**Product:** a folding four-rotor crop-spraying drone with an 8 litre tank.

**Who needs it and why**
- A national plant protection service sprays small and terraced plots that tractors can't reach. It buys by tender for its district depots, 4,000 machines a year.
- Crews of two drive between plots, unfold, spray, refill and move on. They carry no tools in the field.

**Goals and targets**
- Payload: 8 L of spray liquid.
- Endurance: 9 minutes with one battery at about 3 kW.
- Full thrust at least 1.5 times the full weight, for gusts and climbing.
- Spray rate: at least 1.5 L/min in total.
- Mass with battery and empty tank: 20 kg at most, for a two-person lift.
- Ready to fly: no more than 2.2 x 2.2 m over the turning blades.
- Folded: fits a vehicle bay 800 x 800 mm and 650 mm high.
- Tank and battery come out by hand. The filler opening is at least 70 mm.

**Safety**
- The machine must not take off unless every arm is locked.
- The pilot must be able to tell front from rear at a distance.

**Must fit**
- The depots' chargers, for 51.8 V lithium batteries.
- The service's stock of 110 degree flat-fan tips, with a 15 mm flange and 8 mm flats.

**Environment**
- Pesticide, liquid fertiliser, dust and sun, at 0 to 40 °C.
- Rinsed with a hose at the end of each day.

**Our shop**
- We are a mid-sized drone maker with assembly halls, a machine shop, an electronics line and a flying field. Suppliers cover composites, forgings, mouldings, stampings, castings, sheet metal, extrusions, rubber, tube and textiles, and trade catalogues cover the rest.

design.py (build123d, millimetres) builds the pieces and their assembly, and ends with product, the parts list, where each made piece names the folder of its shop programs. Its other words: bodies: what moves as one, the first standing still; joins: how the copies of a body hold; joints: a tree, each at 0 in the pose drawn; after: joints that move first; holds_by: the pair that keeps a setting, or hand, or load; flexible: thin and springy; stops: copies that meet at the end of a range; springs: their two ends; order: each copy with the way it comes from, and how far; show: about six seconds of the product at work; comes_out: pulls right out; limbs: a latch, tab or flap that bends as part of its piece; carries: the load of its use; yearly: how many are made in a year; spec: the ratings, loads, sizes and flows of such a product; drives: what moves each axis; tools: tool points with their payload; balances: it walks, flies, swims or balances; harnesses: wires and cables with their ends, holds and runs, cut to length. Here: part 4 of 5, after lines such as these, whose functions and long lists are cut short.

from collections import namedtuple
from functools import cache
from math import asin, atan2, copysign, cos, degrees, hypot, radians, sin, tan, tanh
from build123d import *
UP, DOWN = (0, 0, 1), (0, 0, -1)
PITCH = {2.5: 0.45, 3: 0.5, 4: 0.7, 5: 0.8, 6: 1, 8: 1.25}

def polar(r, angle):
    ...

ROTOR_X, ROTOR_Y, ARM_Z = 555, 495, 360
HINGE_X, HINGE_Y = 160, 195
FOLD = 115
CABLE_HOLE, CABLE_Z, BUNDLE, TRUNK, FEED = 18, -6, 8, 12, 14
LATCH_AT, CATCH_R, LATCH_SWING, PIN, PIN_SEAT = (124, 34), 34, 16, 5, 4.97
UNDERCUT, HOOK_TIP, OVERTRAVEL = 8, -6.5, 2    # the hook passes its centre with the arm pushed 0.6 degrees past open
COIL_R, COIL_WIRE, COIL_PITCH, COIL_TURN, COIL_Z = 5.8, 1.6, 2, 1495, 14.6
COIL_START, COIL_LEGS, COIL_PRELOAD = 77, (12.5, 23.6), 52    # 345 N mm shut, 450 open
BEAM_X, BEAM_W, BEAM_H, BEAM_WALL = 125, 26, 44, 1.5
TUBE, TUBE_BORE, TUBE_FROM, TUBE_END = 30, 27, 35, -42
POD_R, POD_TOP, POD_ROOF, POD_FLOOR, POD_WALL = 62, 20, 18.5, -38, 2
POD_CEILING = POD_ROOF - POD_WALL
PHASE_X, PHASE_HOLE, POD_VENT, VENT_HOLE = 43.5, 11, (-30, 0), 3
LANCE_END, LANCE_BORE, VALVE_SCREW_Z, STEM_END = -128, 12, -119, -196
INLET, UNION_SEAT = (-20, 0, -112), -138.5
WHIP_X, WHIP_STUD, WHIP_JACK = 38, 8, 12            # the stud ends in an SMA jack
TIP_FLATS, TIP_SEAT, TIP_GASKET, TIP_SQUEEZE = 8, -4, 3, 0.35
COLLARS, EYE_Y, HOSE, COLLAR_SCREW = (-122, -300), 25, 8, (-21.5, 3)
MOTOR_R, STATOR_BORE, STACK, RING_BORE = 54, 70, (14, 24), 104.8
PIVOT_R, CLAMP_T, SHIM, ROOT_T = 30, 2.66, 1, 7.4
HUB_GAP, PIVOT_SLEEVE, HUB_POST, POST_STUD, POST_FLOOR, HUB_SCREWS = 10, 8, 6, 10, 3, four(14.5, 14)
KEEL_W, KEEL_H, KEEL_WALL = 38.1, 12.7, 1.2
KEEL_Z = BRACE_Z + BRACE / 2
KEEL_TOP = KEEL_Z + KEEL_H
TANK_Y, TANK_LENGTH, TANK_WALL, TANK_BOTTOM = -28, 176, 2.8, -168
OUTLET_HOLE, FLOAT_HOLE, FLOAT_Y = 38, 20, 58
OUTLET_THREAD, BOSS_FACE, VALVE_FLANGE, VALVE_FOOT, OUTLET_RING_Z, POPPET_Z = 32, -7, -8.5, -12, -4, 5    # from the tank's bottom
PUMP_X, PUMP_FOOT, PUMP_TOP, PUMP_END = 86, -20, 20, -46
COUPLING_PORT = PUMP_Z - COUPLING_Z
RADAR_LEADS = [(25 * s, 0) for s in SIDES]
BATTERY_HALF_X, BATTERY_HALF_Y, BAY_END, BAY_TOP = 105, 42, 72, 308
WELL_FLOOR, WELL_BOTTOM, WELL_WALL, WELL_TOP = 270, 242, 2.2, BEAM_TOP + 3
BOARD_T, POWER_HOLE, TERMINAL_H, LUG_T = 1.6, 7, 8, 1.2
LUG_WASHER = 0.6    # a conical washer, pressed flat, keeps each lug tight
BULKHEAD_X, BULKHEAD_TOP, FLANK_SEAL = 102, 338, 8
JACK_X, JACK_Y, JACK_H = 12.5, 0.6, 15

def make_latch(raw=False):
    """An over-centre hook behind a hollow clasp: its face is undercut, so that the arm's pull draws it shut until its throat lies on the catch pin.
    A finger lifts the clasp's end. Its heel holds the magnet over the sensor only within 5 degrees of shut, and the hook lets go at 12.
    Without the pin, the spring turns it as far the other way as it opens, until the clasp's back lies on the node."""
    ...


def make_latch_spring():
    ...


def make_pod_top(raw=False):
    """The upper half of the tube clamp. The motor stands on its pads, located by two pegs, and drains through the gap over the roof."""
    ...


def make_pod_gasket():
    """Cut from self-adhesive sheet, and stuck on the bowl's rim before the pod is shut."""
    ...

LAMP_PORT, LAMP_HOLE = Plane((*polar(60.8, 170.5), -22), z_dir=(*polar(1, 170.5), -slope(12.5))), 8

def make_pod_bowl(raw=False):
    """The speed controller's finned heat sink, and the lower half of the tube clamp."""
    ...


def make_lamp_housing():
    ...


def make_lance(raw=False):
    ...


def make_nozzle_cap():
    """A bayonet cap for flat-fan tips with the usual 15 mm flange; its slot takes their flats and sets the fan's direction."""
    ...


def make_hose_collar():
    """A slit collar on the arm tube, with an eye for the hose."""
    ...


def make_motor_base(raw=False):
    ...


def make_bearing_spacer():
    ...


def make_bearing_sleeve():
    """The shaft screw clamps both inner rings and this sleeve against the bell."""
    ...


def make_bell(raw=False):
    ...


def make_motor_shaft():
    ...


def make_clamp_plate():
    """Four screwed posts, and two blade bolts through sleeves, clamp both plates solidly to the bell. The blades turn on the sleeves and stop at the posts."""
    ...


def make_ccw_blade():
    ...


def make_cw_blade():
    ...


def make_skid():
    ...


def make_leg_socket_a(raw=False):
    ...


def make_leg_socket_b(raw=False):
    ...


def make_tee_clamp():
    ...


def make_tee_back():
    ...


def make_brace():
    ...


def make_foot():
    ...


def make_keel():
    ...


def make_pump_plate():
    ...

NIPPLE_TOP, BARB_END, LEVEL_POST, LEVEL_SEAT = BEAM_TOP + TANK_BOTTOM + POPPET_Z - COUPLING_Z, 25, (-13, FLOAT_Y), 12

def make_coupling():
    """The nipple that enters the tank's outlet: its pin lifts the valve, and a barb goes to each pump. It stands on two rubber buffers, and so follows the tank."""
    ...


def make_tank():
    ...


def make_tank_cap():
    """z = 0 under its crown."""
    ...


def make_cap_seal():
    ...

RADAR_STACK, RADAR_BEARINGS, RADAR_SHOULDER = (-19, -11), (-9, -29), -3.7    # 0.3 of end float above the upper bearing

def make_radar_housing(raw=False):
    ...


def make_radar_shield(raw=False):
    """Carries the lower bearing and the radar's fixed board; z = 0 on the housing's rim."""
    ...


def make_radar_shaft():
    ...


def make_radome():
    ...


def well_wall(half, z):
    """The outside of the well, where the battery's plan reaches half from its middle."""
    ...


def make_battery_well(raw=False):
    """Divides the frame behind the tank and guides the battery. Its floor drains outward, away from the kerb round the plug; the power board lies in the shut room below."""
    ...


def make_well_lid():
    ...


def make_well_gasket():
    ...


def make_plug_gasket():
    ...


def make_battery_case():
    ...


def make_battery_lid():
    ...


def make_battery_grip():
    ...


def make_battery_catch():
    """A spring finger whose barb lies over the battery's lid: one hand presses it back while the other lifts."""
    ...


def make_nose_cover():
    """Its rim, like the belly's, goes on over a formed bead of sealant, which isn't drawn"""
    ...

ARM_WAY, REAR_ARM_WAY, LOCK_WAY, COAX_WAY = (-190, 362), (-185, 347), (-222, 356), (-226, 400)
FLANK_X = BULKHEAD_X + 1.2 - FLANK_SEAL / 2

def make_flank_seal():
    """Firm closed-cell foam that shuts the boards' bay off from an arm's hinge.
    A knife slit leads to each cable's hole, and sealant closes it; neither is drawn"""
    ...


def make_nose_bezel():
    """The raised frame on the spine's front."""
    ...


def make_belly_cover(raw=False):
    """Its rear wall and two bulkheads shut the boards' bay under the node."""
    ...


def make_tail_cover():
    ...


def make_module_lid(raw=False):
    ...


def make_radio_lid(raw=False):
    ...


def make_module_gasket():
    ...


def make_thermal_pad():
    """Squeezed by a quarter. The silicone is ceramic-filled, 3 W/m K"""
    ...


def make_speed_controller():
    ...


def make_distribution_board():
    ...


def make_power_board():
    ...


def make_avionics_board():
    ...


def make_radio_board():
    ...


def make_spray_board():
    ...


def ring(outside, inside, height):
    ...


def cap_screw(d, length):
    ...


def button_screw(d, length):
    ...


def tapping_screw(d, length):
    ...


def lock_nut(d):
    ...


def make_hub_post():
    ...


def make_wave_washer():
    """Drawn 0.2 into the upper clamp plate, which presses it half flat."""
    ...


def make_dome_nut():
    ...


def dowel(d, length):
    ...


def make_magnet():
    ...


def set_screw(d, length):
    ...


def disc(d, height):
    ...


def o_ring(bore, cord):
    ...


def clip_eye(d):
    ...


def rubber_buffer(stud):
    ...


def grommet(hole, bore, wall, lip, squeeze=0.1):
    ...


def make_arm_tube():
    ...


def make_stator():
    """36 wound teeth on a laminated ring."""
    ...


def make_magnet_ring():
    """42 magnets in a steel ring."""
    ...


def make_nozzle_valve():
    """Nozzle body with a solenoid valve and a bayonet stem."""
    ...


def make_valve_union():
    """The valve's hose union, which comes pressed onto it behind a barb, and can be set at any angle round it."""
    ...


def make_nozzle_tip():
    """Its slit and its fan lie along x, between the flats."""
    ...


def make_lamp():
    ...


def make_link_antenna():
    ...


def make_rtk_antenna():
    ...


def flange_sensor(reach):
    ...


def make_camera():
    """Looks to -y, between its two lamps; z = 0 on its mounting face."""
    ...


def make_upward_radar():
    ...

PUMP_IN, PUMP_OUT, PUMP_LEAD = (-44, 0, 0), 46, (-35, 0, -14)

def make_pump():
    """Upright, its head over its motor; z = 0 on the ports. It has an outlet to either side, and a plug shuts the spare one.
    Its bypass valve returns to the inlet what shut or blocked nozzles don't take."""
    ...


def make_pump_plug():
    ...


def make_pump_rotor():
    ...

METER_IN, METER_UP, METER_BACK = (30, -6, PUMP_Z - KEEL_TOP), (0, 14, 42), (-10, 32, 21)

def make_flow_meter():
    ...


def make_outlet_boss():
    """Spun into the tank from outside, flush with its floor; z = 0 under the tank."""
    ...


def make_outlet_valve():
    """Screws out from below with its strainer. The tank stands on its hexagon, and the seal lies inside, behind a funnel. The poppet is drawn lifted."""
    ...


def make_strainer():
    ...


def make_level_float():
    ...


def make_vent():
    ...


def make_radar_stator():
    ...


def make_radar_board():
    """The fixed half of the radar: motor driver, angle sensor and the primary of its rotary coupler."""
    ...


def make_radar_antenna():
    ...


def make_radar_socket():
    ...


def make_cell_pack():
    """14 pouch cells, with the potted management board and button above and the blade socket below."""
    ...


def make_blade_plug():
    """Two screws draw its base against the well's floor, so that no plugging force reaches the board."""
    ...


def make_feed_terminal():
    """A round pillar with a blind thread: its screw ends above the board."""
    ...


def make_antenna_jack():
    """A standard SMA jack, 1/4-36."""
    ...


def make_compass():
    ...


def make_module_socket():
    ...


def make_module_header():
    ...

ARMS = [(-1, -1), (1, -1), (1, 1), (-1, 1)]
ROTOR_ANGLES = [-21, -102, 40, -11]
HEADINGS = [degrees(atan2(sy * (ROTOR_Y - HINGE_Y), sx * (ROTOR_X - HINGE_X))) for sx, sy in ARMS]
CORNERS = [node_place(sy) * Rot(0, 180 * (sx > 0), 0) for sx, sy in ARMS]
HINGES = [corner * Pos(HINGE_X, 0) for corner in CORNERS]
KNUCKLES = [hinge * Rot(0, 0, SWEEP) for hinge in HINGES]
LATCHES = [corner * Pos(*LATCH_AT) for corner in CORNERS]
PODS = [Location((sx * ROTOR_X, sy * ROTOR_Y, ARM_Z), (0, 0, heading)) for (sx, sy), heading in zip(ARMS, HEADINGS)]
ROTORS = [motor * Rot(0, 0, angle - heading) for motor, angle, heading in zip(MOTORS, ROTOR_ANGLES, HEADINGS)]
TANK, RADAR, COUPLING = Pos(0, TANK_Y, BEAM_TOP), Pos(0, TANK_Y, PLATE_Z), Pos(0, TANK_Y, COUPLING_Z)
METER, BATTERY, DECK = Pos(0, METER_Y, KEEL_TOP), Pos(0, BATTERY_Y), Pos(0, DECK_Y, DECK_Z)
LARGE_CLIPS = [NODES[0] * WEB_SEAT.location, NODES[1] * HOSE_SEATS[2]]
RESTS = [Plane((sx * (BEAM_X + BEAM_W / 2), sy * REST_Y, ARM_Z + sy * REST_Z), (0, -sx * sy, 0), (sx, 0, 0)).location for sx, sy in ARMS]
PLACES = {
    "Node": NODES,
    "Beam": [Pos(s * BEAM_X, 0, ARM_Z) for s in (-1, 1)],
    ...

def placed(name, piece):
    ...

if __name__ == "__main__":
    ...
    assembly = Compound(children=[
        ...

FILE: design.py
        *placed("Latch", make_latch()),  # Latch
        *placed("Rear latch", make_latch()),  # Rear latch
        *placed("Latch pin", dowel(PIN, 55)),  # Latch pin
        *placed("Latch spring", make_latch_spring()),  # Latch spring
        *placed("Lock magnet", make_magnet()),  # Lock magnet
        *placed("Arm tube", make_arm_tube()),  # Arm tube
        *placed("Tube screw", button_screw(4, 8)),  # Tube screw
        *placed("Hose collar", make_hose_collar()),  # Hose collar
        *placed("Collar screw", tapping_screw(2.9, 9.5)),  # Collar screw
        *placed("Pod top", make_pod_top()),  # Pod top
        *placed("Pod bowl", make_pod_bowl()),  # Pod bowl
        *placed("Pod gasket", make_pod_gasket()),  # Pod gasket
        *placed("Pod vent", disc(9, 0.3)),  # Pod vent
        *placed("Motor grommet", grommet(PHASE_HOLE, 7.6, POD_WALL, 1.2, 0.3)),  # Motor grommet
        *placed("Neck screw", cap_screw(4, 20)),  # Neck screw
        *placed("Pod screw", cap_screw(4, 12)),  # Pod screw
        *placed("Thermal pad", make_thermal_pad()),  # Thermal pad
        *placed("Speed controller", make_speed_controller()),  # Speed controller
        *placed("Controller screw", cap_screw(3, 8)),  # Controller screw
        *placed("Lamp grommet", grommet(LAMP_HOLE, 5, POD_WALL + 0.3, 1.3)),  # Lamp grommet
        *placed("Lamp housing", make_lamp_housing()),  # Lamp housing
        *placed("Housing screw", cap_screw(3, 8)),  # Housing screw
        *placed("Red lamp", make_lamp()),  # Red lamp
        *placed("Green lamp", make_lamp()),  # Green lamp
        *placed("Lamp screw", cap_screw(3, 8)),  # Lamp screw
        *placed("Link antenna", make_link_antenna()),  # Link antenna
        *placed("Blanking screw", set_screw(WHIP_STUD, 6)),  # Blanking screw
        *placed("Lance", make_lance()),  # Lance
        *placed("Lance screw", cap_screw(4, 10)),  # Lance screw
        *placed("Nozzle valve", make_nozzle_valve()),  # Nozzle valve
        *placed("Valve union", make_valve_union()),  # Valve union
        *placed("Valve screw", button_screw(3, 8)),  # Valve screw
        *placed("Nozzle seal", ring(17.5, 10, TIP_GASKET)),  # Nozzle seal
        *placed("Nozzle tip", make_nozzle_tip()),  # Nozzle tip
        *placed("Nozzle cap", make_nozzle_cap()),  # Nozzle cap
        *placed("Motor base", make_motor_base()),  # Motor base
        *placed("Motor screw", cap_screw(4, 12)),  # Motor screw
        *placed("Stator", make_stator()),  # Stator
        *placed("Motor bearing outer", ring(28, 17.6, 8)),  # Motor bearing outer
        *placed("Motor bearing inner", ring(17.1, 12, 8)),  # Motor bearing inner
        *placed("Bearing spacer", make_bearing_spacer()),  # Bearing spacer
        *placed("Bearing sleeve", make_bearing_sleeve()),  # Bearing sleeve
        *placed("Motor shaft", make_motor_shaft()),  # Motor shaft
        *placed("Bell", make_bell()),  # Bell
        *placed("Magnet ring", make_magnet_ring()),  # Magnet ring
        *placed("Shaft washer", ring(15, 5.3, 1.2)),  # Shaft washer
        *placed("Shaft screw", button_screw(5, 10)),  # Shaft screw
        *placed("Clamp plate", make_clamp_plate()),  # Clamp plate
        *placed("Pivot sleeve", ring(PIVOT_SLEEVE, 5.3, HUB_GAP)),  # Pivot sleeve
        *placed("Hub post", make_hub_post()),  # Hub post
        *placed("Hub screw", cap_screw(3, 8)),  # Hub screw
        *placed("Blade washer", ring(18, PIVOT_SLEEVE + 0.2, SHIM)),  # Blade washer
        *placed("CCW blade", make_ccw_blade()),  # CCW blade
        *placed("CW blade", make_cw_blade()),  # CW blade
        *placed("Wave washer", make_wave_washer()),  # Wave washer
        *placed("Blade bolt", cap_screw(5, 25)),  # Blade bolt
        *placed("Skid", make_skid()),  # Skid
        *placed("Foot", make_foot()),  # Foot
        *placed("Tee clamp", make_tee_clamp()),  # Tee clamp
        *placed("Tee back", make_tee_back()),  # Tee back
        *placed("Tee bolt", button_screw(4, 35)),  # Tee bolt
        *placed("Tee nut", lock_nut(4)),  # Tee nut
        *placed("Brace", make_brace()),  # Brace
        *placed("Leg socket A", make_leg_socket_a()),  # Leg socket A
        *placed("Leg socket B", make_leg_socket_b()),  # Leg socket B
        *placed("Leg bolt", button_screw(4, 35)),  # Leg bolt
        *placed("Leg nut", lock_nut(4)),  # Leg nut
        *placed("Socket screw", cap_screw(5, 10)),  # Socket screw
        *placed("Long socket screw", cap_screw(5, 12)),  # Long socket screw
        *placed("Keel", make_keel()),  # Keel
        *placed("Keel bolt", button_screw(5, 40)),  # Keel bolt
        *placed("Keel nut", lock_nut(5)),  # Keel nut
        *placed("Pump plate", make_pump_plate()),  # Pump plate
        *placed("Plate bolt", button_screw(4, 25)),  # Plate bolt
        *placed("Plate nut", lock_nut(4)),  # Plate nut
        *placed("Pump", make_pump()),  # Pump
        *placed("Pump rotor", make_pump_rotor()),  # Pump rotor
        *placed("Pump plug", make_pump_plug()),  # Pump plug
        *placed("Pump buffer", rubber_buffer(6)),  # Pump buffer
        *placed("Buffer screw", button_screw(4, 6)),  # Buffer screw
        *placed("Coupling", make_coupling()),  # Coupling
        *placed("Coupling buffer", rubber_buffer(10)),  # Coupling buffer
        *placed("Coupling screw", button_screw(4, 16)),  # Coupling screw
        *placed("Coupling nut", lock_nut(4)),  # Coupling nut
        *placed("Level sensor", flange_sensor(22)),  # Level sensor
        *placed("Level screw", tapping_screw(2.9, 9.5)),  # Level screw
        *placed("Flow meter", make_flow_meter()),  # Flow meter
        *placed("Meter screw", button_screw(4, 20)),  # Meter screw
        *placed("Radar housing", make_radar_housing()),  # Radar housing
        *placed("Radar bolt", button_screw(5, 25)),  # Radar bolt
        *placed("Radar stator", make_radar_stator()),  # Radar stator
        *placed("Radar rotor", ring(24.7, 17, 8)),  # Radar rotor
        *placed("Radar bearing outer", ring(16, 11, 5)),  # Radar bearing outer
        *placed("Radar bearing inner", ring(10.6, 8, 5)),  # Radar bearing inner
        *placed("Radar shaft", make_radar_shaft()),  # Radar shaft
        *placed("Radar shield", make_radar_shield()),  # Radar shield
        *placed("Radar board", make_radar_board()),  # Radar board
        *placed("Radar board screw", tapping_screw(2.9, 9.5)),  # Radar board screw
        *placed("Radar antenna", make_radar_antenna()),  # Radar antenna
        *placed("Radar socket", make_radar_socket()),  # Radar socket
        *placed("Radome", make_radome()),  # Radome
        *placed("Radome screw", cap_screw(3, 12)),  # Radome screw
        *placed("Tank", make_tank()),  # Tank
        *placed("Outlet boss", make_outlet_boss()),  # Outlet boss
        *placed("Outlet seal", ring(42, OUTLET_THREAD, 1.8)),  # Outlet seal
        *placed("Outlet valve", make_outlet_valve()),  # Outlet valve
        *placed("Outlet O-ring", o_ring(19, 2.5)),  # Outlet O-ring
        *placed("Strainer", make_strainer()),  # Strainer
        *placed("Float grommet", grommet(FLOAT_HOLE, 16, TANK_WALL, 2)),  # Float grommet
        *placed("Level float", make_level_float()),  # Level float
        *placed("Tank cap", make_tank_cap()),  # Tank cap
        *placed("Cap seal", make_cap_seal()),  # Cap seal
        *placed("Cap vent", make_vent()),  # Cap vent
        *placed("Battery well", make_battery_well()),  # Battery well
        *placed("Battery catch", make_battery_catch()),  # Battery catch
        *placed("Catch screw", cap_screw(4, 12)),  # Catch screw
        *placed("Well screw", cap_screw(4, 8)),  # Well screw
        *placed("Power board", make_power_board()),  # Power board
        *placed("Power board screw", tapping_screw(2.9, 9.5)),  # Power board screw
        *placed("Blade plug", make_blade_plug()),  # Blade plug
        *placed("Plug gasket", make_plug_gasket()),  # Plug gasket
        *placed("Plug screw", tapping_screw(2.9, 16)),  # Plug screw
        *placed("Feed terminal", make_feed_terminal()),  # Feed terminal
        *placed("Terminal washer", ring(9, 5.3, LUG_WASHER)),  # Terminal washer
        *placed("Terminal screw", button_screw(5, 8)),  # Terminal screw
        *placed("Feed grommet", grommet(CABLE_HOLE, FEED, WELL_WALL + 0.1, 2, 0.4)),  # Feed grommet
        *placed("Tail grommet", grommet(CABLE_HOLE, 5, WELL_WALL + 0.1, 2, 0.4)),  # Tail grommet
        *placed("Well gasket", make_well_gasket()),  # Well gasket
        *placed("Well lid", make_well_lid()),  # Well lid
        *placed("Well lid screw", tapping_screw(2.9, 9.5)),  # Well lid screw
        *placed("Battery case", make_battery_case()),  # Battery case
        *placed("Cell pack", make_cell_pack()),  # Cell pack

        *placed("Battery lid", make_battery_lid()),  # Battery lid
        *placed("Battery grip", make_battery_grip()),  # Battery grip
        *placed("Grip screw", cap_screw(4, 12)),  # Grip screw
        *placed("Belly cover", make_belly_cover()),  # Belly cover
        *placed("Flank seal", make_flank_seal()),  # Flank seal
        *placed("Keel grommet", grommet(CABLE_HOLE, 7, WELL_WALL + 0.1, 2, 0.4)),  # Keel grommet
        *placed("Distribution board", make_distribution_board()),  # Distribution board
        *placed("Deck screw", tapping_screw(2.9, 9.5)),  # Deck screw
        *placed("Module gasket", make_module_gasket()),  # Module gasket
        *placed("Module socket", make_module_socket()),  # Module socket
        *placed("Module header", make_module_header()),  # Module header
        *placed("Module lid", make_module_lid()),  # Module lid
        *placed("Radio lid", make_radio_lid()),  # Radio lid
        *placed("Module vent", disc(9, 0.3)),  # Module vent
        *placed("Avionics board", make_avionics_board()),  # Avionics board
        *placed("Radio board", make_radio_board()),  # Radio board
        *placed("Antenna jack", make_antenna_jack()),  # Antenna jack
        *placed("Jack O-ring", o_ring(6, 1)),  # Jack O-ring
        *placed("Spray board", make_spray_board()),  # Spray board
        *placed("Module board screw", cap_screw(2.5, 5)),  # Module board screw
        *placed("Module screw", tapping_screw(2.9, 25)),  # Module screw
        *placed("Camera", make_camera()),  # Camera
        *placed("Camera screw", button_screw(3, 8)),  # Camera screw
        *placed("Nose cover", make_nose_cover()),  # Nose cover
        *placed("Nose bezel", make_nose_bezel()),  # Nose bezel
        *placed("Upward radar", make_upward_radar()),  # Upward radar
        *placed("Upward radar screw", tapping_screw(2.9, 9.5)),  # Upward radar screw
        *placed("Compass", make_compass()),  # Compass
        *placed("RTK antenna", make_rtk_antenna()),  # RTK antenna
        *placed("Antenna nut", make_dome_nut()),  # Antenna nut
        *placed("Tail cover", make_tail_cover()),  # Tail cover
        *placed("Cover screw", cap_screw(4, 8)),  # Cover screw
    ])


def made(folder, material, finish, **more):
    return {"folder": folder, "material": material, "finish": finish, **more}


def bought(name):
    return {"bought": name}


def patched(name):
    return bought(name + " with locking patch")


def unit(name, material, finish, grams, *threads):
    return {"bought": name, "material": material, "finish": finish, "grams": grams, **({"threads": list(threads)} if threads else {})}


def thread(male, d, start, end, pitch=None):
    return {"male": male, "d": d, "pitch": pitch or PITCH[d], "from": list(start), "to": list(end)}


def point(frame, x=0, y=0, z=0):
    return [round(v, 4) for v in (frame * Pos(x, y, z)).position]


def way(frame, x=0, y=0, z=1):
    return [round(v, 6) for v in (frame * Pos(x, y, z)).position - frame.position]


def every(name):
    return [f"{name}-{n + 1}" for n in range(len(PLACES[name]))]


def of_arm(k, *names):
    """The copies of those pieces that belong to arm k (1 to 4)."""
    return [copy for name in names for n in [len(PLACES[name]) // 4] for copy in every(name)[(k - 1) * n:k * n]]


def place_of(copy):
    name, _, number = copy.rpartition("-")
    return PLACES[name][int(number) - 1]


def put(copies, source=None, travel=40):
    return {"put": [copies] if isinstance(copies, str) else copies, **({"from": list(source), "travel": travel} if source else {})}


def fit(copies, travel=30, local=UP):
    """Steps that bring each copy in along an axis of its own."""
    steps = {}
    for copy in every(copies) if isinstance(copies, str) else copies:
        steps.setdefault(tuple(way(place_of(copy), *local)), []).append(copy)
    return [put(together, source, travel) for source, together in steps.items()]


def group(name, source, travel, *steps):
    return [{"group": name, "steps": list(steps)}, put("@" + name, source, travel)]


NUMBERS = (1, 2, 3, 4)
KNUCKLE_OF = dict(zip(NUMBERS, ["Right knuckle-1", "Left knuckle-1", "Left knuckle-2", "Right knuckle-2"]))
LEG_SOCKET_OF = dict(zip(NUMBERS, ["Leg socket A-1", "Leg socket B-1", "Leg socket A-2", "Leg socket B-2"]))
REST_OF = dict(zip(NUMBERS, ["Arm rest B-1", "Arm rest A-1", "Arm rest A-2", "Arm rest B-2"]))
SKID_OF = dict(zip(NUMBERS, ["Skid-1", "Skid-2", "Skid-2", "Skid-1"]))
NODE_OF = dict(zip(NUMBERS, ["Node-1", "Node-1", "Node-2", "Node-2"]))
LATCH_OF = dict(zip(NUMBERS, every("Latch") + every("Rear latch")))
LAMP_OF = dict(zip(NUMBERS, every("Red lamp") + every("Green lamp")))
WHIP_OF = dict(zip(NUMBERS, every("Link antenna") + every("Blanking screw")))
MODULE_OF = dict(zip(NUMBERS, ["Avionics board-1", "Radio board-1", "Spray board-1"]))
LID_OF = dict(zip(NUMBERS, ["Module lid-1", "Radio lid-1", "Module lid-2"]))
BELLY_GROMMETS = ["Feed grommet-2", "Tail grommet-2", "Keel grommet-1"]
BLADES_OF = {k: every("CCW blade" if k % 2 else "CW blade")[2 * (k > 2):][:2] for k in NUMBERS}
MOTOR = "frameless outrunner motor 10010, 84 KV, 36 slots 42 poles, 51.8 V 2500 W, epoxy-coated windings"
MOTOR_BEARING = "BEARING 6001 with rubber seals and stainless rings"
PUMP = "diaphragm pump with brushless motor, driver and built-in bypass valve that opens at 4.5 bar, 52 V 30 W, 1.5 L/min at 4 bar"
SCAN_MOTOR = "frameless torque motor 40 x 8, bore 17, 0.1 N m, 12 V"
SCANNER = "24 GHz scanning radar front end with motor driver, angle sensor and rotary coupler, 12 V 12 W"
VALVE = "bayonet nozzle body with solenoid valve and hose union, closed at rest, 12 V 4 W, 6 bar"
HALL = "sealed Hall switch with leads, 4 to 24 V, open collector, element 1.2 under its face, on at 45 mT and off at 35"
STOP = "stop screw M5 x 8 with urethane tip, 95 Shore A, and locking patch"
BLACK_ANODISED = "#1d1f22 anodised aluminium"
REED = "sealed reed sensor with leads, 0.1 A"
TANK_VALVE = "self-closing tank outlet valve M32 x 1.5 for a 20 mm nipple, with 50 mesh strainer"
VENT = "self-adhesive membrane vent 9 mm, IP67"
TANK_HEAD = 0.03    # bar: the tank is vented through its cap
LATCH_TILT = 4
BLADE_SWING, BLADE_TOE = 96, 8    # a blade swings until it meets a hub post


def clip_steps(n):
    """The hose clips and the tee of the front (1) or the rear (2) node."""
    return [*fit(every("Hose clip")[2 * n - 2:2 * n]), *group(f"tee {n}", way(LARGE_CLIPS[n - 1]), 30, put(f"Large clip-{n}"), put(f"Hose tee-{n}", (1, 0, 0))),
            *fit([f"Clip screw-{number}" for number in (2 * n + 1, 2 * n + 2, n + 6)])]


def arm_steps(k):
    """One arm is built on the bench, and then pinned to its node."""
    def mine(*names):
        return of_arm(k, *names)

    pod, corner = PODS[k - 1], CORNERS[k - 1]
    outward = way(pod, 1, 0, 0)
    upper, lower = map(list, zip(mine("Motor bearing outer"), mine("Motor bearing inner")))
    rotor = group(f"rotor {k}", UP, 50, put(mine("Bell")), put(mine("Motor shaft"), UP, 45), put(mine("Magnet ring"), DOWN))
    motor = group(f"motor {k}", UP, 60, put(mine("Motor base")), put(upper, DOWN), put(mine("Bearing spacer", "Bearing sleeve"), DOWN), put(lower, DOWN),
                  put(mine("Stator"), UP), *rotor, put(mine("Shaft washer"), DOWN), *fit(mine("Shaft screw")),
                  *group(f"mount {k}", DOWN, 40, put(mine("Pod top")), put(mine("Motor grommet"), DOWN, 10)), *fit(mine("Motor screw")))
    nozzle, bayonet = group(f"nozzle {k}", DOWN, 30, put(mine("Nozzle cap")), put(mine("Nozzle tip"), UP), put(mine("Nozzle seal"), UP))
    lance = [put(mine("Lance"), DOWN), *fit(mine("Lance screw"), 100), put(mine("Nozzle valve", "Valve union"), DOWN), *fit(mine("Valve screw")),
             nozzle, {**bayonet, "turn": {"at": point(pod), "axis": list(UP), "angle": -35}}]
    lamp = group(f"lamp {k}", DOWN, 40, put(mine("Lamp housing")), put(LAMP_OF[k], DOWN), *fit(mine("Lamp screw")))
    sink = group(f"bowl {k}", DOWN, 60, put(mine("Pod bowl")), put(mine("Pod vent"), UP), *fit(mine("Lamp grommet"), 5, DOWN), *lance, put(WHIP_OF[k], DOWN),
                 *lamp, *fit(mine("Housing screw")), put(mine("Thermal pad"), UP), put(mine("Speed controller"), UP), *fit(mine("Controller screw"), 45))
    arm = group(f"arm {k}", way(KNUCKLES[k - 1], 1, 0, 0), 70, put(KNUCKLE_OF[k]), *fit(mine("Catch pin"), 50), *fit(mine("Hinge washer")),
                put(f"Cable bush-{k}", outward, 60),
                put(mine("Arm tube"), outward, 60), *fit(mine("Tube screw")), *[put(collar, outward, 280) for collar in mine("Hose collar")],
                *fit(mine("Collar screw")), *sink, put(mine("Pod gasket"), UP), *motor, *fit(mine("Neck screw", "Pod screw"), 60))
    latch, hooked = group(f"latch {k}", None, 0, put(LATCH_OF[k]), *fit(mine("Lock magnet"), 10, DOWN), *fit(mine("Latch spring"), 15))
    swung = {"at": point(corner, HINGE_X, CATCH_R), "axis": way(corner), "angle": -LATCH_TILT}    # hooked on its catch pin, then swung in against the spring
    path = [way(corner, *polar(7, 90 - UNDERCUT - LATCH_TILT), 0), way(corner, 0, 45, 0)]
    return [*arm, *fit(mine("Hinge pin")), latch, {**hooked, "turn": swung, "path": path}, *fit(mine("Latch pin"), 60)]


def rest_steps(k):
    clip = fit(of_arm(k, "Arm clip")) + fit(of_arm(k, "Arm clip screw")) + fit(of_arm(k, "Arm clip nut"), 10)
    return [*group(f"rest {k}", way(RESTS[k - 1]), 40, put(REST_OF[k]), *clip), *fit(of_arm(k, "Rest screw"))]


def propeller_steps(k):
    plates, washers = of_arm(k, "Clamp plate"), of_arm(k, "Blade washer")
    layers = (plates[0], of_arm(k, "Pivot sleeve", "Hub post"), washers[0::2], BLADES_OF[k], washers[1::2], of_arm(k, "Wave washer"), plates[1], of_arm(k, "Blade bolt", "Hub screw"))
    return [put(layer, UP) for layer in layers]


def skid_steps(*corners):
    skid = SKID_OF[corners[0]]
    return [put(skid), *[{"put": [f"Foot-{k}"], "along": skid} for k in corners], *fit([LEG_SOCKET_OF[k] for k in corners], 50),
            *fit([f"Tee back-{k}" for k in corners], 20, DOWN)]


def module_steps(n, board):
    jacks = [*fit("Antenna jack"), *fit("Jack O-ring")] if board == "Radio board-1" else []
    lid = group(f"lid {n}", UP, 30, put(LID_OF[n]), put(f"Module vent-{n}", DOWN))
    return group(f"module {n}", UP, 30, put(board), put(f"Module header-{n}", DOWN), *jacks, *lid, *fit(every("Module board screw")[2 * n - 2:2 * n]))


def stowed(k):
    """Rotor and blades of arm k laid along the arm."""
    sx, sy = ARMS[k - 1]
    turn = (HEADINGS[k - 1] + 90 - sx * sy * BLADE_TOE - ROTOR_ANGLES[k - 1] + 180) % 360 - 180
    return {f"rotor {k}": round(turn, 1), f"blade {k}a": 90, f"blade {k}b": -90}


def before_folding(k):
    """The rear arm of the same side folds first."""
    return {**({**before_folding(5 - k), f"fold {5 - k}": FOLD} if k < 3 else {}), **stowed(k), f"latch {k}": LATCH_SWING}


def hinge(name, parent, child, frame, axis=UP, **more):
    return {"name": name, "type": "hinge", "on": parent, "moves": child, "at": point(frame), "axis": way(frame, *axis), **more}


def arm_joints(k):
    return [hinge(f"latch {k}", "frame", f"latch {k}", LATCHES[k - 1], range=[0, LATCH_SWING], after={f"fold {k}": -OVERTRAVEL / 2}),
            hinge(f"fold {k}", "frame", f"arm {k}", HINGES[k - 1], DOWN, range=[-OVERTRAVEL, FOLD], after=before_folding(k), holds_by=[LATCH_OF[k], f"Catch pin-{k}"]),
            hinge(f"rotor {k}", f"arm {k}", f"rotor {k}", ROTORS[k - 1]),
            *[hinge(f"blade {k}{tag}", f"rotor {k}", f"blade {k}{tag}", place_of(copy), holds_by=[washer, copy],
                    range=[-BLADE_SWING, BLADE_SWING])
              for tag, copy, washer in zip("ab", BLADES_OF[k], of_arm(k, "Blade washer")[1::2])]]


def arm_bodies(k):
    return {f"arm {k}": [KNUCKLE_OF[k], LAMP_OF[k], f"Cable bush-{k}", WHIP_OF[k], *of_arm(
                k, "Hinge pin", "Hinge washer", "Catch pin", "Arm tube", "Tube screw", "Hose collar", "Collar screw", "Pod top", "Pod bowl", "Pod gasket", "Pod vent",
                "Motor grommet", "Neck screw", "Pod screw", "Thermal pad",
                "Speed controller", "Controller screw", "Lamp grommet", "Lamp housing", "Housing screw", "Lamp screw", "Lance", "Lance screw", "Nozzle valve", "Valve union",
                "Valve screw", "Nozzle seal", "Nozzle tip", "Nozzle cap", "Motor base", "Motor screw", "Stator", "Motor bearing outer", "Bearing spacer")],
            f"latch {k}": [LATCH_OF[k], f"Lock magnet-{k}"],
            f"rotor {k}": of_arm(k, "Bell", "Motor shaft", "Magnet ring", "Motor bearing inner", "Bearing sleeve", "Shaft washer", "Shaft screw", "Clamp plate", "Blade washer",
                                 "Pivot sleeve", "Hub post", "Hub screw", "Wave washer", "Blade bolt"),
            **{f"blade {k}{tag}": [copy] for tag, copy in zip("ab", BLADES_OF[k])}}


def arm_joins(k):
    return [[f"Arm tube-{k}", KNUCKLE_OF[k], "glue"], [f"Catch pin-{k}", KNUCKLE_OF[k], "press"], [f"Cable bush-{k}", KNUCKLE_OF[k], "press"],
            [f"Cable bush-{k + 4}", NODE_OF[k], "press"], *[[copy, NODE_OF[k], "press"] for copy in of_arm(k, "Hinge bush", "Latch pin")],
            [f"Lock magnet-{k}", LATCH_OF[k], "glue"], *[[copy, f"Arm tube-{k}", "clamp"] for copy in of_arm(k, "Hose collar", "Pod top")],
            [f"Stator-{k}", f"Motor base-{k}", "glue"], [f"Magnet ring-{k}", f"Bell-{k}", "glue"], [f"Motor shaft-{k}", f"Bell-{k}", "press"],
            *[[copy, f"Motor base-{k}", "press"] for copy in of_arm(k, "Motor bearing outer")],
            [f"Foot-{k}", SKID_OF[k], "press"], [f"Nozzle seal-{k}", f"Nozzle cap-{k}", "press"], [f"Lamp grommet-{k}", f"Pod bowl-{k}", "snap"],
            [f"Valve union-{k}", f"Nozzle valve-{k}", "press"], [f"Motor grommet-{k}", f"Pod top-{k}", "snap"],
            *[[copy, f"Pod bowl-{k}", "glue"] for copy in of_arm(k, "Pod vent", "Pod gasket")],
            *[[copy, KNUCKLE_OF[k], "glue"] for copy in of_arm(k, "Hinge washer")],    # a dab holds it until the hinge pin clamps it
            [f"Thermal pad-{k}", f"Pod bowl-{k}", "glue"],                             # it sticks by its own tack
            [f"Nozzle cap-{k}", f"Nozzle valve-{k}", "snap"]]                          # a bayonet with a detent


def spring_tip(k, end):
    """The tip of the latch spring's first (0) or second (1) leg."""
    return point(place_of(f"Latch spring-{k}") * Rot(0, 0, -COIL_TURN * end), COIL_R, COIL_LEGS[end] * (1 - 2 * end), end * COIL_PITCH * COIL_TURN / 360)


# Rails
#   51.8 V (58.8 charged), 78 A, 130 A for seconds   cell pack with its own cut-out, blade plug, power board, AWG6 feed on ring lugs, distribution board;
#                 19 A to each arm at rated torque (17 in hover, 35 at full thrust; the flight controller holds the total to 130), 28 A in its motor (44 at peak torque); 1.2 A to the pumps, fused
#   5 V, 0.7 A    distribution board, a fuse and a 100 V converter of its own: the three modules; it doesn't leave the board
#   3 x 12 V, 1 A distribution board, one fuse and three 100 V converters, each limiting its own current:
#                 nose (camera, upward radar, compass, front locks), tail (camera, rear locks, flow meter), scanning radar
#   12 V, 0.5 A   each speed controller: its gate drivers, valve and lamp
# Drives and sensors
#   rotor motors: the speed controller in each pod, on a throttle line of its own from the avionics board; they need no encoder or brake
#   CAN, 250 kbit/s, which bears the arms' stubs: valves, lamps, the controllers' reports and reserve throttle, both radars, compass and battery
#   pumps, flow meter, level sensor: the spray board, through the keel harness, which also reaches the radar's own driver and angle sensor
#   arm locks: the avionics board, which arms the motors only with all four shut; cameras and antennas: the radio board
#   stop: by radio command, or by the battery's button, which cuts every rail; the valves close without power
NOSE_RAIL, TAIL_RAIL, RADAR_RAIL = "+12V_NOSE", "+12V_TAIL", "+12V_RADAR"


def socket_on(board, ref, **more):
    return {"board": board, "ref": ref, **more}


def deck_socket(number, **more):
    return socket_on("Distribution board-1", f"J{number}", after="Cover screw-1", keyed="numbered sleeve and lead length", **more)


def end_on(copy, by, at, out, row=None, **more):
    """An end at a place and direction of the copy's own."""
    frame = place_of(copy)
    return {"on": copy, "by": by, "at": point(frame, *at), "out": way(frame, *out), **({"row": way(frame, *row)} if row else {}), **more}


def antenna_jack(number, **more):
    return end_on(f"Antenna jack-{number}", "SMA", (0, 0, JACK_H), UP, after="Cover screw-1", keyed="numbered sleeve and lead length", **more)


def held_by(copy, at, along, **more):
    return {"by": copy, "at": point(place_of(copy), *at), "along": way(place_of(copy), *along), **more}


def in_clip(copy, d, **more):
    return held_by(copy, clip_eye(d), (0, 1, 0), **more)


def in_bush(number, **more):
    return held_by(f"Cable bush-{number}", (0, 0, -1.5), UP, **more)


def in_grommet(copy):
    return held_by(copy, (0, 0, 1.2), UP)


def through_flank(side, spot):
    """Outward through a hole of a flank seal."""
    return [[side * (FLANK_X + s * FLANK_SEAL / 2), *spot] for s in (-1, 1)]


def sealed_in(side, spot):
    """A thin lead, which the sealant holds in its hole."""
    return {"by": "glue", "on": f"Flank seal-{1 + (side > 0)}", "at": [side * FLANK_X, *spot], "along": [side, 0, 0]}


def on_keel(*at):
    return {"tie": "Keel-1", "at": list(at), "along": [0, 1, 0]}


def lock_lead(k):
    return end_on(f"Lock sensor-{k}", "lead", (8, 0, 7), UP, (1, 0, 0), pitch=1.2)


def strands(start, end, size, *cores):
    """Wires (net, pin at start, pin at end, colour, amps) between two ends."""
    return [[net, f"{start}.{a}", f"{end}.{b}", f"{size} {colour} silicone", amps] for net, a, b, colour, amps in cores]


def supply(net, a, b, amps):
    return (net, a, b, "red", amps), ("GND", a + 1, b + 1, "black", amps)


def pair(high, low, a, b):
    return (high, a, b, "yellow", 0.05), (low, a + 1, b + 1, "green", 0.05)


def lock_cores(k, a):
    return *pair(f"LOCK{k}", "GND", a, 1), (TAIL_RAIL if k > 2 else NOSE_RAIL, a + 2, 3, "red", 0.01)


def covered(cover, *via):
    return {"via": list(via), "cover": cover}


def arm_harness(k):
    """Power and bus from the nose, across the hinge's axis and through the tube; a rear arm's runs through the beam."""
    (sx, _), pod, esc, pinned = ARMS[k - 1], PODS[k - 1], f"Speed controller-{k}", f"Hinge pin-{2 * k}"
    ends = {"power": deck_socket(k + 1, fitted_in_place=True), "bus": deck_socket(k + 5), "inlet": socket_on(esc, "J1"), "node": socket_on(esc, "J2")}
    holds = {"knuckle": in_bush(k), "pod": {"at": point(pod, TUBE_END - 26), "along": way(pod, 1, 0, 0)}}
    runs = [covered("braid", "knuckle", 398, "pod"), ["pod", 56, "inlet"], covered("twisted", "pod", 44, "node")]
    cables = []
    if k < 3:
        ends.update(radio=antenna_jack(k + 1, fitted_in_place=True), antenna=end_on(f"Link antenna-{k}", "SMA", (0, 0, WHIP_JACK), UP))
        holds["frame"] = in_clip(f"Cable clip-{k}", BUNDLE, after=pinned)
        runs += [["power", 80, "frame"], covered("twisted", "bus", 85, "frame"), ["radio", 170 + 40 * sx, [sx * 40, -225, 365], [sx * 60, -196, 355], "frame"],
                 covered("braid", "frame", 108, "knuckle"), ["pod", 135, point(pod, 0, -22, -6), point(pod, 30, -20, 0), "antenna"]]
        cables = [{"kind": "coax", "d": 1.13, "from": "radio", "to": "antenna"}]
    else:
        holds.update(nose={"at": [sx * 56, -186, 346], "along": [sx * 0.9, 0.4, 0]}, front=in_bush(9 - k, after=pinned), rear=in_bush(11 - k, after=pinned))
        runs += [["power", 70, "nose"], covered("twisted", "bus", 75, "nose"), covered("braid", "nose", 88, *through_flank(sx, REAR_ARM_WAY), "front"),
                 covered("braid", "front", 322, [sx * BEAM_X, 0, ARM_Z], "rear"), covered("braid", "rear", 100, "knuckle")]
    wires = [*strands("power", "inlet", "AWG14", ("VBAT", 2, 2, "red", 19), ("GND", 1, 1, "black", 19)),
             *strands("bus", "node", "AWG26 twisted pair", *pair("CANH", "CANL", 1, 1), (f"THROTTLE{k}>THROTTLE", 3, 3, "white", 0.01), ("GND>RETURN", 4, 4, "black", 0.01))]
    return {"name": f"Arm {k}", "after": f"@bowl {k}", "ends": ends, "holds": holds, "runs": runs, "wires": wires, "cables": cables}


def lead(name, after, start, end, via, size, *cores):
    return {"name": name, "after": after, "ends": {"a": start, "b": end}, "runs": [["a", *via, "b"]], "wires": strands("a", "b", size, *cores)}


def pod_leads(k):
    pod, esc, fitted = PODS[k - 1], f"Speed controller-{k}", f"Controller screw-{4 * k}"
    winding = end_on(f"Stator-{k}", "lead", (PHASE_X, 0, STACK[0] - 3), DOWN, (0, 1, 0), pitch=6)
    coil = end_on(f"Nozzle valve-{k}", "lead", (0, 0, LANCE_END + 16), UP, (1, 0, 0), pitch=1.2)
    lamp = end_on(LAMP_OF[k], "lead", (11, 0, 5.5), (1, 0, 0), (0, 1, 0), pitch=1)
    return [lead(f"Motor {k}", f"@bowl {k}", socket_on(esc, "J3"), winding, [110, point(pod, 26, 12, -10), point(pod, 34, 28, -10), point(pod, PHASE_X, 10, -4), point(pod, PHASE_X, 0, POD_CEILING)],
                 "AWG14", *[(net, n, n, "black", 28) for n, net in enumerate("UVW", 1)]),
            lead(f"Valve {k}", fitted, socket_on(esc, "J4", keyed="lead length"), coil, [135, point(pod, -4, 10, -8), point(pod, z=-24), point(pod, z=-50)], "AWG26",
                 ("+12V", 1, 1, "red", 0.35), ("VALVE", 2, 2, "blue", 0.35)),
            lead(f"Lamp {k}", fitted, socket_on(esc, "J5"), lamp, [125, point(pod, -48, 9, -19), point(pod, *LAMP_PORT.origin), point(pod, -95, 10, -26)], "AWG28",
                 ("+12V", 1, 1, "red", 0.1), ("LAMP", 2, 2, "white", 0.1))]


WHITE_HOSE, BLACK_HOSE = ({"kind": f"{colour} PU hose 8x5.5", "d": HOSE} for colour in ("white", "black"))    # 8 bar, in push-in fittings
SUCTION_HOSE = {"kind": "black silicone hose 11x7.5", "d": 11}                                                 # on barbs


def hose(name, after, kind, start, end, via, **holds):
    return {"name": name, "after": after, "ends": {"a": start, "b": end}, "holds": holds, "runs": [["a", *via, "b"]],
            "cables": [{**kind, "from": "a", "to": "b"}]}


def nozzle_hose(k):
    (sx, sy), pod = ARMS[k - 1], PODS[k - 1]
    inner, outer = (held_by(collar, (EYE_Y, 0, 0), UP) for collar in of_arm(k, "Hose collar"))
    if k < 3:
        via = [119 + 17 * sx, [sx * 92, -146, 338], "clip", 264, [sx * 165, -180, 318], point(pod, -420, -6 * sx * sy, -38), point(pod, -360, 20 * sx * sy, -24),
               "inner", 179, "outer", 172, point(pod, -62, 30 * sx * sy, -40)]
    else:
        via = [81, "clip", 280, "inner", 179, "outer", 195, point(pod, -56, 40 * sx * sy, -30), point(pod, -10, 28 * sx * sy, -58)]
    return hose(f"Nozzle hose {k}", "Cover screw-1", WHITE_HOSE, end_on(f"Hose tee-{1 + (k > 2)}", "fitting", (20 * sx, 0, 0), (sx, 0, 0)),
                end_on(f"Valve union-{k}", "fitting", INLET, UP), via, clip=in_clip(f"Hose clip-{k}", HOSE), inner=inner, outer=outer)


def pump_hoses(n, side):
    barb = end_on("Coupling-1", "fitting", (side * BARB_END, 0, COUPLING_PORT), (side, 0, 0))
    meter = end_on("Flow meter-1", "fitting", (side * METER_IN[0], *METER_IN[1:]), (side, 0, 0))
    return [hose(f"Suction hose {n}", "Coupling nut-1", SUCTION_HOSE, barb, end_on(f"Pump-{n}", "fitting", PUMP_IN, (-1, 0, 0)), [PUMP_X + PUMP_IN[0] - BARB_END]),
            hose(f"Pressure hose {n}", "Coupling nut-1", BLACK_HOSE, end_on(f"Pump-{n}", "fitting", (0, -side * PUMP_OUT, 0), (0, -side, 0)), meter, [104])]


RISERS = [hose("Front riser", "Cover screw-1", BLACK_HOSE, end_on("Flow meter-1", "fitting", METER_UP, UP), end_on("Hose tee-1", "fitting", (0, 0, -20), DOWN), [111]),
          hose("Rear riser", "Cover screw-1", BLACK_HOSE, end_on("Flow meter-1", "fitting", METER_BACK, (0, 1, 0)), end_on("Hose tee-2", "fitting", (0, 0, -20), DOWN),
               [180, [-27, TANK_Y, 180], "middle", 81, "aft", 154, [0, 188, 225]], middle=on_keel(-8, 55, KEEL_TOP + HOSE / 2), aft=on_keel(-4, 135, KEEL_TOP + HOSE / 2))]


def lug(number, out, **more):
    return end_on(f"Feed terminal-{number}", "ring M5", (0, 0, TERMINAL_H), out, UP, **more)


LATER = {"after": "Cover screw-1"}
FEED_LOOM = {    # screwed into the belly on the bench, and to the power board once the belly is on
    "name": "Feed", "after": "Module screw-1",
    "ends": {"deck plus": lug(1, (0, 1, 0)), "deck minus": lug(2, (0, 1, 0)), "deck data": socket_on("Distribution board-1", "J14"),
             "well plus": lug(3, (1, 0, 0), **LATER), "well minus": lug(4, (1, 0, 0), **LATER), "well data": socket_on("Power board-1", "J3", **LATER)},
    "holds": {"relief": in_clip("Feed clip-3", FEED), "front": in_clip("Feed clip-1", FEED), "rear": in_clip("Feed clip-2", FEED),
              "nose": {"at": [98, -136, 313], "along": [0.5, 0.85, 0.1]}, "port": in_grommet("Feed grommet-1"),
              "wall": in_grommet("Feed grommet-2"), "data wall": in_grommet("Tail grommet-2")},
    "runs": [["deck plus", 39, "relief"], ["deck minus", 39, "relief"], covered("braid", "relief", 10, "wall", 37, "nose"), ["deck data", 22, "data wall", 76, [44, -156, 306], [76, -150, 296], "nose"],
             covered("braid", "nose", 73, "front"), covered("braid", "front", 145, "rear"), covered("braid", "rear", 138, [126, 96, 312], [144, 106, 276], "port"),
             ["port", 52, "well plus"], ["port", 52, "well minus"], ["port", 81, point(BATTERY, 70, -14, 250), "well data"]],
    "wires": [*strands("deck plus", "well plus", "AWG6", ("VBAT", 1, 1, "red", 78)), *strands("deck minus", "well minus", "AWG6", ("GND", 1, 1, "black", 78)),
              *strands("deck data", "well data", "AWG26 twisted pair", *supply(TAIL_RAIL, 1, 1, 0.35), *pair("REAR_P", "REAR_N", 3, 3), *pair("CANH", "CANL", 5, 5),
                       *pair("LOCK3", "LOCK4", 7, 7), *pair("AMPS", "GND", 9, 9))]}

KEEL_LOOM = {
    "name": "Keel", "after": "Cover screw-1",
    "ends": {"deck": deck_socket(15), **{f"pump {n}": end_on(f"Pump-{n}", "lead", PUMP_LEAD, (-1, 0, 0), (0, 1, 0), pitch=1.8) for n in (1, 2)},
             "meter": end_on("Flow meter-1", "lead", (10, 22, 22), (0, 1, 0), (1, 0, 0), pitch=1.2),
             "level": end_on("Level sensor-1", "lead", (22, 0, 3.5), (1, 0, 0), (0, 1, 0), pitch=1.2), "radar": end_on("Radar socket-1", "M8 4", (0, 0, 10), UP)},
    "holds": {"wall": in_grommet("Keel grommet-1"), "drop": {"by": "tape", "on": "Flow meter-1", "at": [-23.8, -130, 202], "along": [0, 0, -1]},
              "keel": on_keel(-23, -100, KEEL_Z + KEEL_H / 2)},
    "runs": [covered("braid", "deck", 21, "wall", 122, [-36, -146, 292], "drop"), covered("braid", "drop", 49, "keel"), ["drop", 70, [0, -100, 190], "meter"],
             covered("sleeve", "keel", 125, [0, -86, 190], [30, -66, 184], [34, -38, 180], "pump 1"), covered("sleeve", "keel", 88, [-36, -60, 174], [-37, -38, 177], "pump 2"),
             covered("sleeve", "keel", 195, [0, -80, 192], [24, -64, 182], [26, TANK_Y, 176], [30, 14, 190], "level"),
             covered("sleeve", "drop", 122, [-25, -138, 172], [0, -152, 155], [34, -146, 151], "radar")],
    "wires": [*[wire for n in (1, 2) for wire in strands("deck", f"pump {n}", "AWG22", *supply("VPUMP", 2 * n - 1, 1, 0.6), (f"PUMP{n}", 4 + n, 3, "white", 0.01))],
              *strands("deck", "meter", "AWG26", *supply(TAIL_RAIL, 7, 1, 0.1), *pair("FLOW1", "FLOW2", 9, 3)), *strands("deck", "level", "AWG26", *pair("LEVEL", "GND", 11, 1)),
              *strands("deck", "radar", "AWG24", *supply(RADAR_RAIL, 13, 1, 1), *pair("CANH", "CANL", 15, 3))]}

TAIL_LOOM = {
    "name": "Tail", "after": "Cover screw-1",
    "ends": {"well": socket_on("Power board-1", "J4"), "lock 3": lock_lead(3), "lock 4": lock_lead(4), "camera": end_on("Camera-2", "JST GH 4", (0, 11, -26), (0, 1, 0), (1, 0, 0))},
    "holds": {"port": in_grommet("Tail grommet-1"), "wall": {"by": "tape", "on": "Battery well-1", "at": point(BATTERY, -45, well_wall(BAY_END, 296) + 2.6, 296), "along": [0, 0, 1]},
              "node": {"at": [-30, 208, 340], "along": [0, 0, 1]}},
    "runs": [["well", 66, "port"], covered("sleeve", "port", 62, [-45, 196, 268], "wall"), covered("sleeve", "wall", 60, [-40, 198, 313], "node"), ["node", 70, "camera"],
             ["node", 195, [0, 205, 364], [80, 222, 350], "lock 3"], ["node", 135, [-80, 218, 372], "lock 4"]],
    "wires": [*strands("well", "camera", "AWG26", *supply(TAIL_RAIL, 1, 1, 0.35), *pair("REAR_P", "REAR_N", 3, 3)),
              *[wire for k in (3, 4) for wire in strands("well", f"lock {k}", "AWG26", *lock_cores(k, 3 * k - 4))]]}

RADAR_WIRES = [
    lead("Scan motor", "Radar stator-1", end_on("Radar stator-1", "lead", (0, 18, RADAR_STACK[0] - 2.2), (0, 1, 0), (1, 0, 0), pitch=1),
         end_on("Radar board-1", "JST SH 3", (*RADAR_LEADS[1], -35), UP, (0, 1, 0)), [80, point(RADAR, -12, 29, -20), point(RADAR, -29, 10, -12)], "AWG28",
         *[(net, n, n, "black", 0.5) for n, net in enumerate("UVW", 1)]),
    lead("Radar supply", "Radar socket-1", end_on("Radar socket-1", "lead", (0, 0, -7), DOWN, (0, 1, 0), pitch=1.2),
         end_on("Radar board-1", "JST GH 4", (*RADAR_LEADS[0], -35), UP, (0, 1, 0)), [88, point(RADAR, 22, -20, -10), point(RADAR, 30, 4, -8), point(RADAR, 24, 19, -14), point(RADAR, 27, 6, -21)], "AWG26", *supply(RADAR_RAIL, 1, 1, 1), *pair("CANH", "CANL", 3, 3))]

NOSE_LEADS = [
    *[{**lead(f"Lock {k}", "Cover screw-1", deck_socket(9 + k), lock_lead(k), [78, "seal", 33 - s], "AWG26", *lock_cores(k, 1)), "holds": {"seal": sealed_in(s, LOCK_WAY)}}
      for k, s in ((1, -1), (2, 1))],
    lead("Front camera", "Deck screw-1", deck_socket(12), end_on("Camera-1", "lead", (0, 0, 0), UP, (1, 0, 0), pitch=1.2), [95, [0, -262, 338]], "AWG26",
         *supply(NOSE_RAIL, 1, 1, 0.35), *pair("FRONT_P", "FRONT_N", 3, 3)),
    lead("Upward radar", "Cover screw-1", deck_socket(13), end_on("Upward radar-1", "JST GH 4", (0, 8, -12), DOWN, (1, 0, 0)), [170, [30, -232, 375]], "AWG26",
         *supply(NOSE_RAIL, 1, 1, 0.2), *pair("CANH", "CANL", 3, 3)),
    lead("Compass", "Cover screw-1", deck_socket(16), end_on("Compass-1", "lead", (0, 6, -7), DOWN, (1, 0, 0), pitch=1.2), [170, [-10, -240, 380]], "AWG26",
         *supply(NOSE_RAIL, 1, 1, 0.03), *pair("CANH", "CANL", 3, 3)),
    *[{"name": f"RTK {n}", "after": "Cover screw-1", "ends": {"a": antenna_jack(7 - 3 * n), "b": end_on(f"RTK antenna-{n}", "lead", (0, 0, -9), DOWN)},
       "holds": {"seal": sealed_in(s, COAX_WAY)}, "runs": [["a", length, "seal", 116, [s * 130, -212, 402], "b"]], "cables": [{"kind": "coax", "d": 1.13, "from": "a", "to": "b"}]}
      for n, s, length in ((1, -1, 108), (2, 1, 185))]]

HARNESSES = [*[harness for k in NUMBERS for harness in (arm_harness(k), *pod_leads(k), nozzle_hose(k))],
             *pump_hoses(1, 1), *pump_hoses(2, -1), *RISERS, FEED_LOOM, KEEL_LOOM, TAIL_LOOM, *RADAR_WIRES, *NOSE_LEADS]
FOLDED = {name: value for k in NUMBERS for name, value in stowed(k).items()}

product = {
    "name": "Folding four-rotor crop sprayer, 8 L",
    "yearly": 4000,
    "pieces": {
        "Node": made("node", "aluminium A380", "#1d1f22 paint"),
        "Beam": made("beam", "aluminium 6063-T6", BLACK_ANODISED),
        "Beam screw": patched("ISO4762 M4x20"),
        "Arm rest A": made("arm_rest_a", "aluminium 5052-H32", BLACK_ANODISED),
        "Arm rest B": made("arm_rest_b", "aluminium 5052-H32", BLACK_ANODISED),
        "Rest screw": patched("ISO7380 M4x8"),
        "Arm clip": {**unit("coated spring tool clip 30 mm, strip 16 x 1, M4, pull-out 115 N", "stainless spring steel 301", "#1d1f22 paint", 12.5), "flexible": True},
        "Arm clip screw": bought("ISO7380 M4x10"),
        "Arm clip nut": bought("ISO10511 M4"),
        "Tank stop": unit("rubber stop buffer 16 x 22, M5 stud", "rubber NR", "black rubber", 7, thread(True, 5, (0, 0, 0), (0, 0, -6))),
        "Cable bush": made("cable_bush", "rubber EPDM", "black rubber"),
        "Cable clip": unit("nylon P-clip 8 mm, 10 wide, M4", "PA6", "black plastic", 1),
        "Hose clip": unit("nylon P-clip 8 mm, 10 wide, M4", "PA6", "black plastic", 1),
        "Large clip": unit("nylon P-clip 12 mm, 10 wide, M5", "PA6", "black plastic", 1),
        "Feed clip": unit("nylon P-clip 14 mm, 10 wide, M5", "PA6", "black plastic", 1.2),
        "Hose tee": unit("push-in tee for 8 mm hose", "acetal (POM)", "black plastic", 6),
        "Clip screw": patched("ISO7380 M4x8"),
        "Relief screw": bought("TAPPING 4.2x13"),
        "Lock sensor": unit(HALL, "PBT", "black plastic", 3),
        "Sensor screw": patched("ISO4762 M3x8"),
        "Stop screw": unit(STOP, "stainless steel 304", "stainless steel", 1, thread(True, 5, (0, 0, 8), (0, 0, 0))),
        "Stop tip": unit(STOP, "TPU", "black rubber", 0.05),
        "Hinge bush": unit("flanged plain bush 8 x 10 x 7.5, flange 15, plastic", "filled pa6 with solid lubricant", "dark grey plastic", 0.45),
        "Hinge washer": unit("hard shim washer 6 x 12 x 1, DIN 988", "stainless spring steel 301", "stainless steel", 0.65),
        "Hinge pin": unit("shoulder screw 8 x 10, M6, ISO 7379, 12.9, with locking patch", "alloy steel 12.9", "zinc steel", 11.1, thread(True, 6, (0, 0, 0), (0, 0, -11))),
        "Right knuckle": made("right_knuckle", "aluminium A380", "#1d1f22 paint"),
        "Left knuckle": made("left_knuckle", "aluminium A380", "#1d1f22 paint"),
        "Catch pin": unit("hardened dowel pin 5 m6 x 45, ISO 8734", "hardened stainless steel 420", "stainless steel", 6.9),
        "Latch": made("latch", "aluminium A380", "#e2701e paint"),
        "Rear latch": made("latch", "aluminium A380", "#1d1f22 paint"),
        "Latch pin": unit("hardened dowel pin 5 m6 x 55, ISO 8734", "hardened stainless steel 420", "stainless steel", 8.4),
        "Latch spring": made("latch_spring", "stainless spring steel 301", "stainless steel"),
        "Lock magnet": bought("MAGNET 3x2"),
        "Arm tube": unit("roll-wrapped carbon fibre tube 30 x 27, cut to length and drilled", "carbon fibre epoxy", "#26282b plastic", 87),
        "Tube screw": patched("ISO7380 M4x8"),
        "Hose collar": made("hose_collar", "PA6-GF30", "#3a3d42 plastic"),
        "Collar screw": bought("TAPPING 2.9x9.5"),
        "Pod top": made("pod_top", "aluminium A380", "#1d1f22 paint"),
        "Pod bowl": made("pod_bowl", "aluminium A380", "#1d1f22 paint"),
        "Pod gasket": made("pod_gasket", "rubber EPDM", "black rubber"),
        "Pod vent": unit(VENT, "PET", "white plastic", 0.02),
        "Motor grommet": unit("sealing grommet for three wires, 7.6 x 11, for a 2 mm wall", "rubber EPDM", "black rubber", 0.4),
        "Neck screw": patched("ISO4762 M4x20"),
        "Pod screw": patched("ISO4762 M4x12"),
        "Thermal pad": made("thermal_pad", "silicone", "grey rubber"),
        "Speed controller": made("speed_controller", "FR4", "green"),
        "Controller screw": patched("ISO4762 M3x8"),
        "Lamp grommet": unit("cable grommet 5 x 8, for a 2 mm wall", "rubber EPDM", "black rubber", 0.3),
        "Lamp housing": made("lamp_housing", "PA6-GF30", "black plastic"),
        "Housing screw": patched("ISO4762 M3x8"),
        "Red lamp": unit("sealed LED position lamp, red, 12 V 1 W", "PC", "#f0524a plastic", 9, thread(False, 3, (-6, 0, 0), (-6, 0, -7))),
        "Green lamp": unit("sealed LED position lamp, green, 12 V 1 W", "PC", "#3fd69a plastic", 9, thread(False, 3, (-6, 0, 0), (-6, 0, -7))),
        "Lamp screw": patched("ISO4762 M3x8"),
        "Link antenna": unit("stud-mount dipole antenna 2.4 and 5.8 GHz with SMA jack", "ABS", "black plastic", 12, thread(True, WHIP_STUD, (0, 0, 0), (0, 0, 6))),
        "Blanking screw": patched("ISO4026 M8x6"),
        "Lance": made("lance", "PA6-GF30", "black plastic"),
        "Lance screw": patched("ISO4762 M4x10"),
        "Nozzle valve": unit(VALVE, "PP", "black plastic", 55, thread(False, 3, (5.95, 0, VALVE_SCREW_Z), (-1, 0, VALVE_SCREW_Z))),
        "Valve union": unit(VALVE, "PP", "#33373c plastic", 4),
        "Valve screw": patched("ISO7380 M3x8"),
        "Nozzle seal": unit("nozzle cap gasket 17.5 x 10 x 3", "rubber FKM", "black rubber", 0.9),
        "Nozzle tip": unit("flat-fan spray tip 110-01, 0.45 L/min, stainless insert", "acetal (POM)", "#e2701e plastic", 2),
        "Nozzle cap": made("nozzle_cap", "acetal (POM)", "#e2701e plastic"),
        "Motor base": made("motor_base", "aluminium A380", "#1d1f22 paint"),
        "Motor screw": patched("ISO4762 M4x12"),
        "Stator": unit(MOTOR, "laminated silicon steel and copper", "copper", 265),
        "Motor bearing outer": unit(MOTOR_BEARING, "hardened stainless steel 440C", "stainless steel", 15),
        "Motor bearing inner": unit(MOTOR_BEARING, "hardened stainless steel 440C", "stainless steel", 7),
        "Bearing spacer": made("bearing_spacer", "aluminium 6061-T6", "aluminium"),
        "Bearing sleeve": made("bearing_sleeve", "aluminium 6061-T6", "aluminium"),
        "Motor shaft": made("motor_shaft", "alloy steel 42CrMo4", "steel"),
        "Bell": made("bell", "aluminium A380", "#33373c paint"),
        "Magnet ring": unit(MOTOR, "steel ring with neodymium magnets", "#1d1f22 paint", 99),
        "Shaft washer": unit("large washer M5, 5.3 x 15 x 1.2, ISO 7093", "stainless steel 304", "stainless steel", 1.5),
        "Shaft screw": patched("ISO7380 M5x10"),
        "Clamp plate": made("clamp_plate", "aluminium 7075-T6", BLACK_ANODISED),
        "Pivot sleeve": unit("hardened spacer sleeve 5.3 x 8 x 10", "hardened stainless steel 420", "stainless steel", 2.2),
        "Hub post": unit("round male-female standoff M3, 6 x 10, with locking patch", "stainless steel 303", "stainless steel", 2.2,
                         thread(True, 3, (0, 0, 0), (0, 0, -POST_STUD)), thread(False, 3, (0, 0, HUB_GAP), (0, 0, POST_FLOOR))),
        "Hub screw": patched("ISO4762 M3x8"),
        "Blade washer": unit("steel-backed ptfe thrust washer 8.2 x 18 x 1", "stainless steel 304", "dark grey plastic", 1.3),
        "CCW blade": made("ccw_blade", "PA6-GF30", "#62666b plastic"),
        "CW blade": made("cw_blade", "PA6-GF30", "#62666b plastic"),
        "Wave washer": {**unit("wave washer 8.4 x 15 x 0.3, 1.2 high when free", "stainless spring steel 301", "stainless steel", 0.3), "flexible": True},
        "Blade bolt": patched("ISO4762 M5x25"),
        "Skid": made("skid", "aluminium 6061-T6", BLACK_ANODISED),
        "Foot": made("foot", "rubber EPDM", "dark grey rubber"),
        "Tee clamp": made("tee_clamp", "PA6-GF30", "black plastic"),
        "Tee back": made("tee_back", "PA6-GF30", "black plastic"),
        "Tee bolt": bought("ISO7380 M4x35"),
        "Tee nut": bought("ISO10511 M4"),
        "Brace": made("brace", "aluminium 6061-T6", BLACK_ANODISED),
        "Leg socket A": made("leg_socket_a", "aluminium A380", "#1d1f22 paint"),
        "Leg socket B": made("leg_socket_b", "aluminium A380", "#1d1f22 paint"),
        "Leg bolt": bought("ISO7380 M4x35"),
        "Leg nut": bought("ISO10511 M4"),
        "Socket screw": patched("ISO4762 M5x10"),
        "Long socket screw": patched("ISO4762 M5x12"),
        "Keel": made("keel", "aluminium 6063-T6", BLACK_ANODISED),
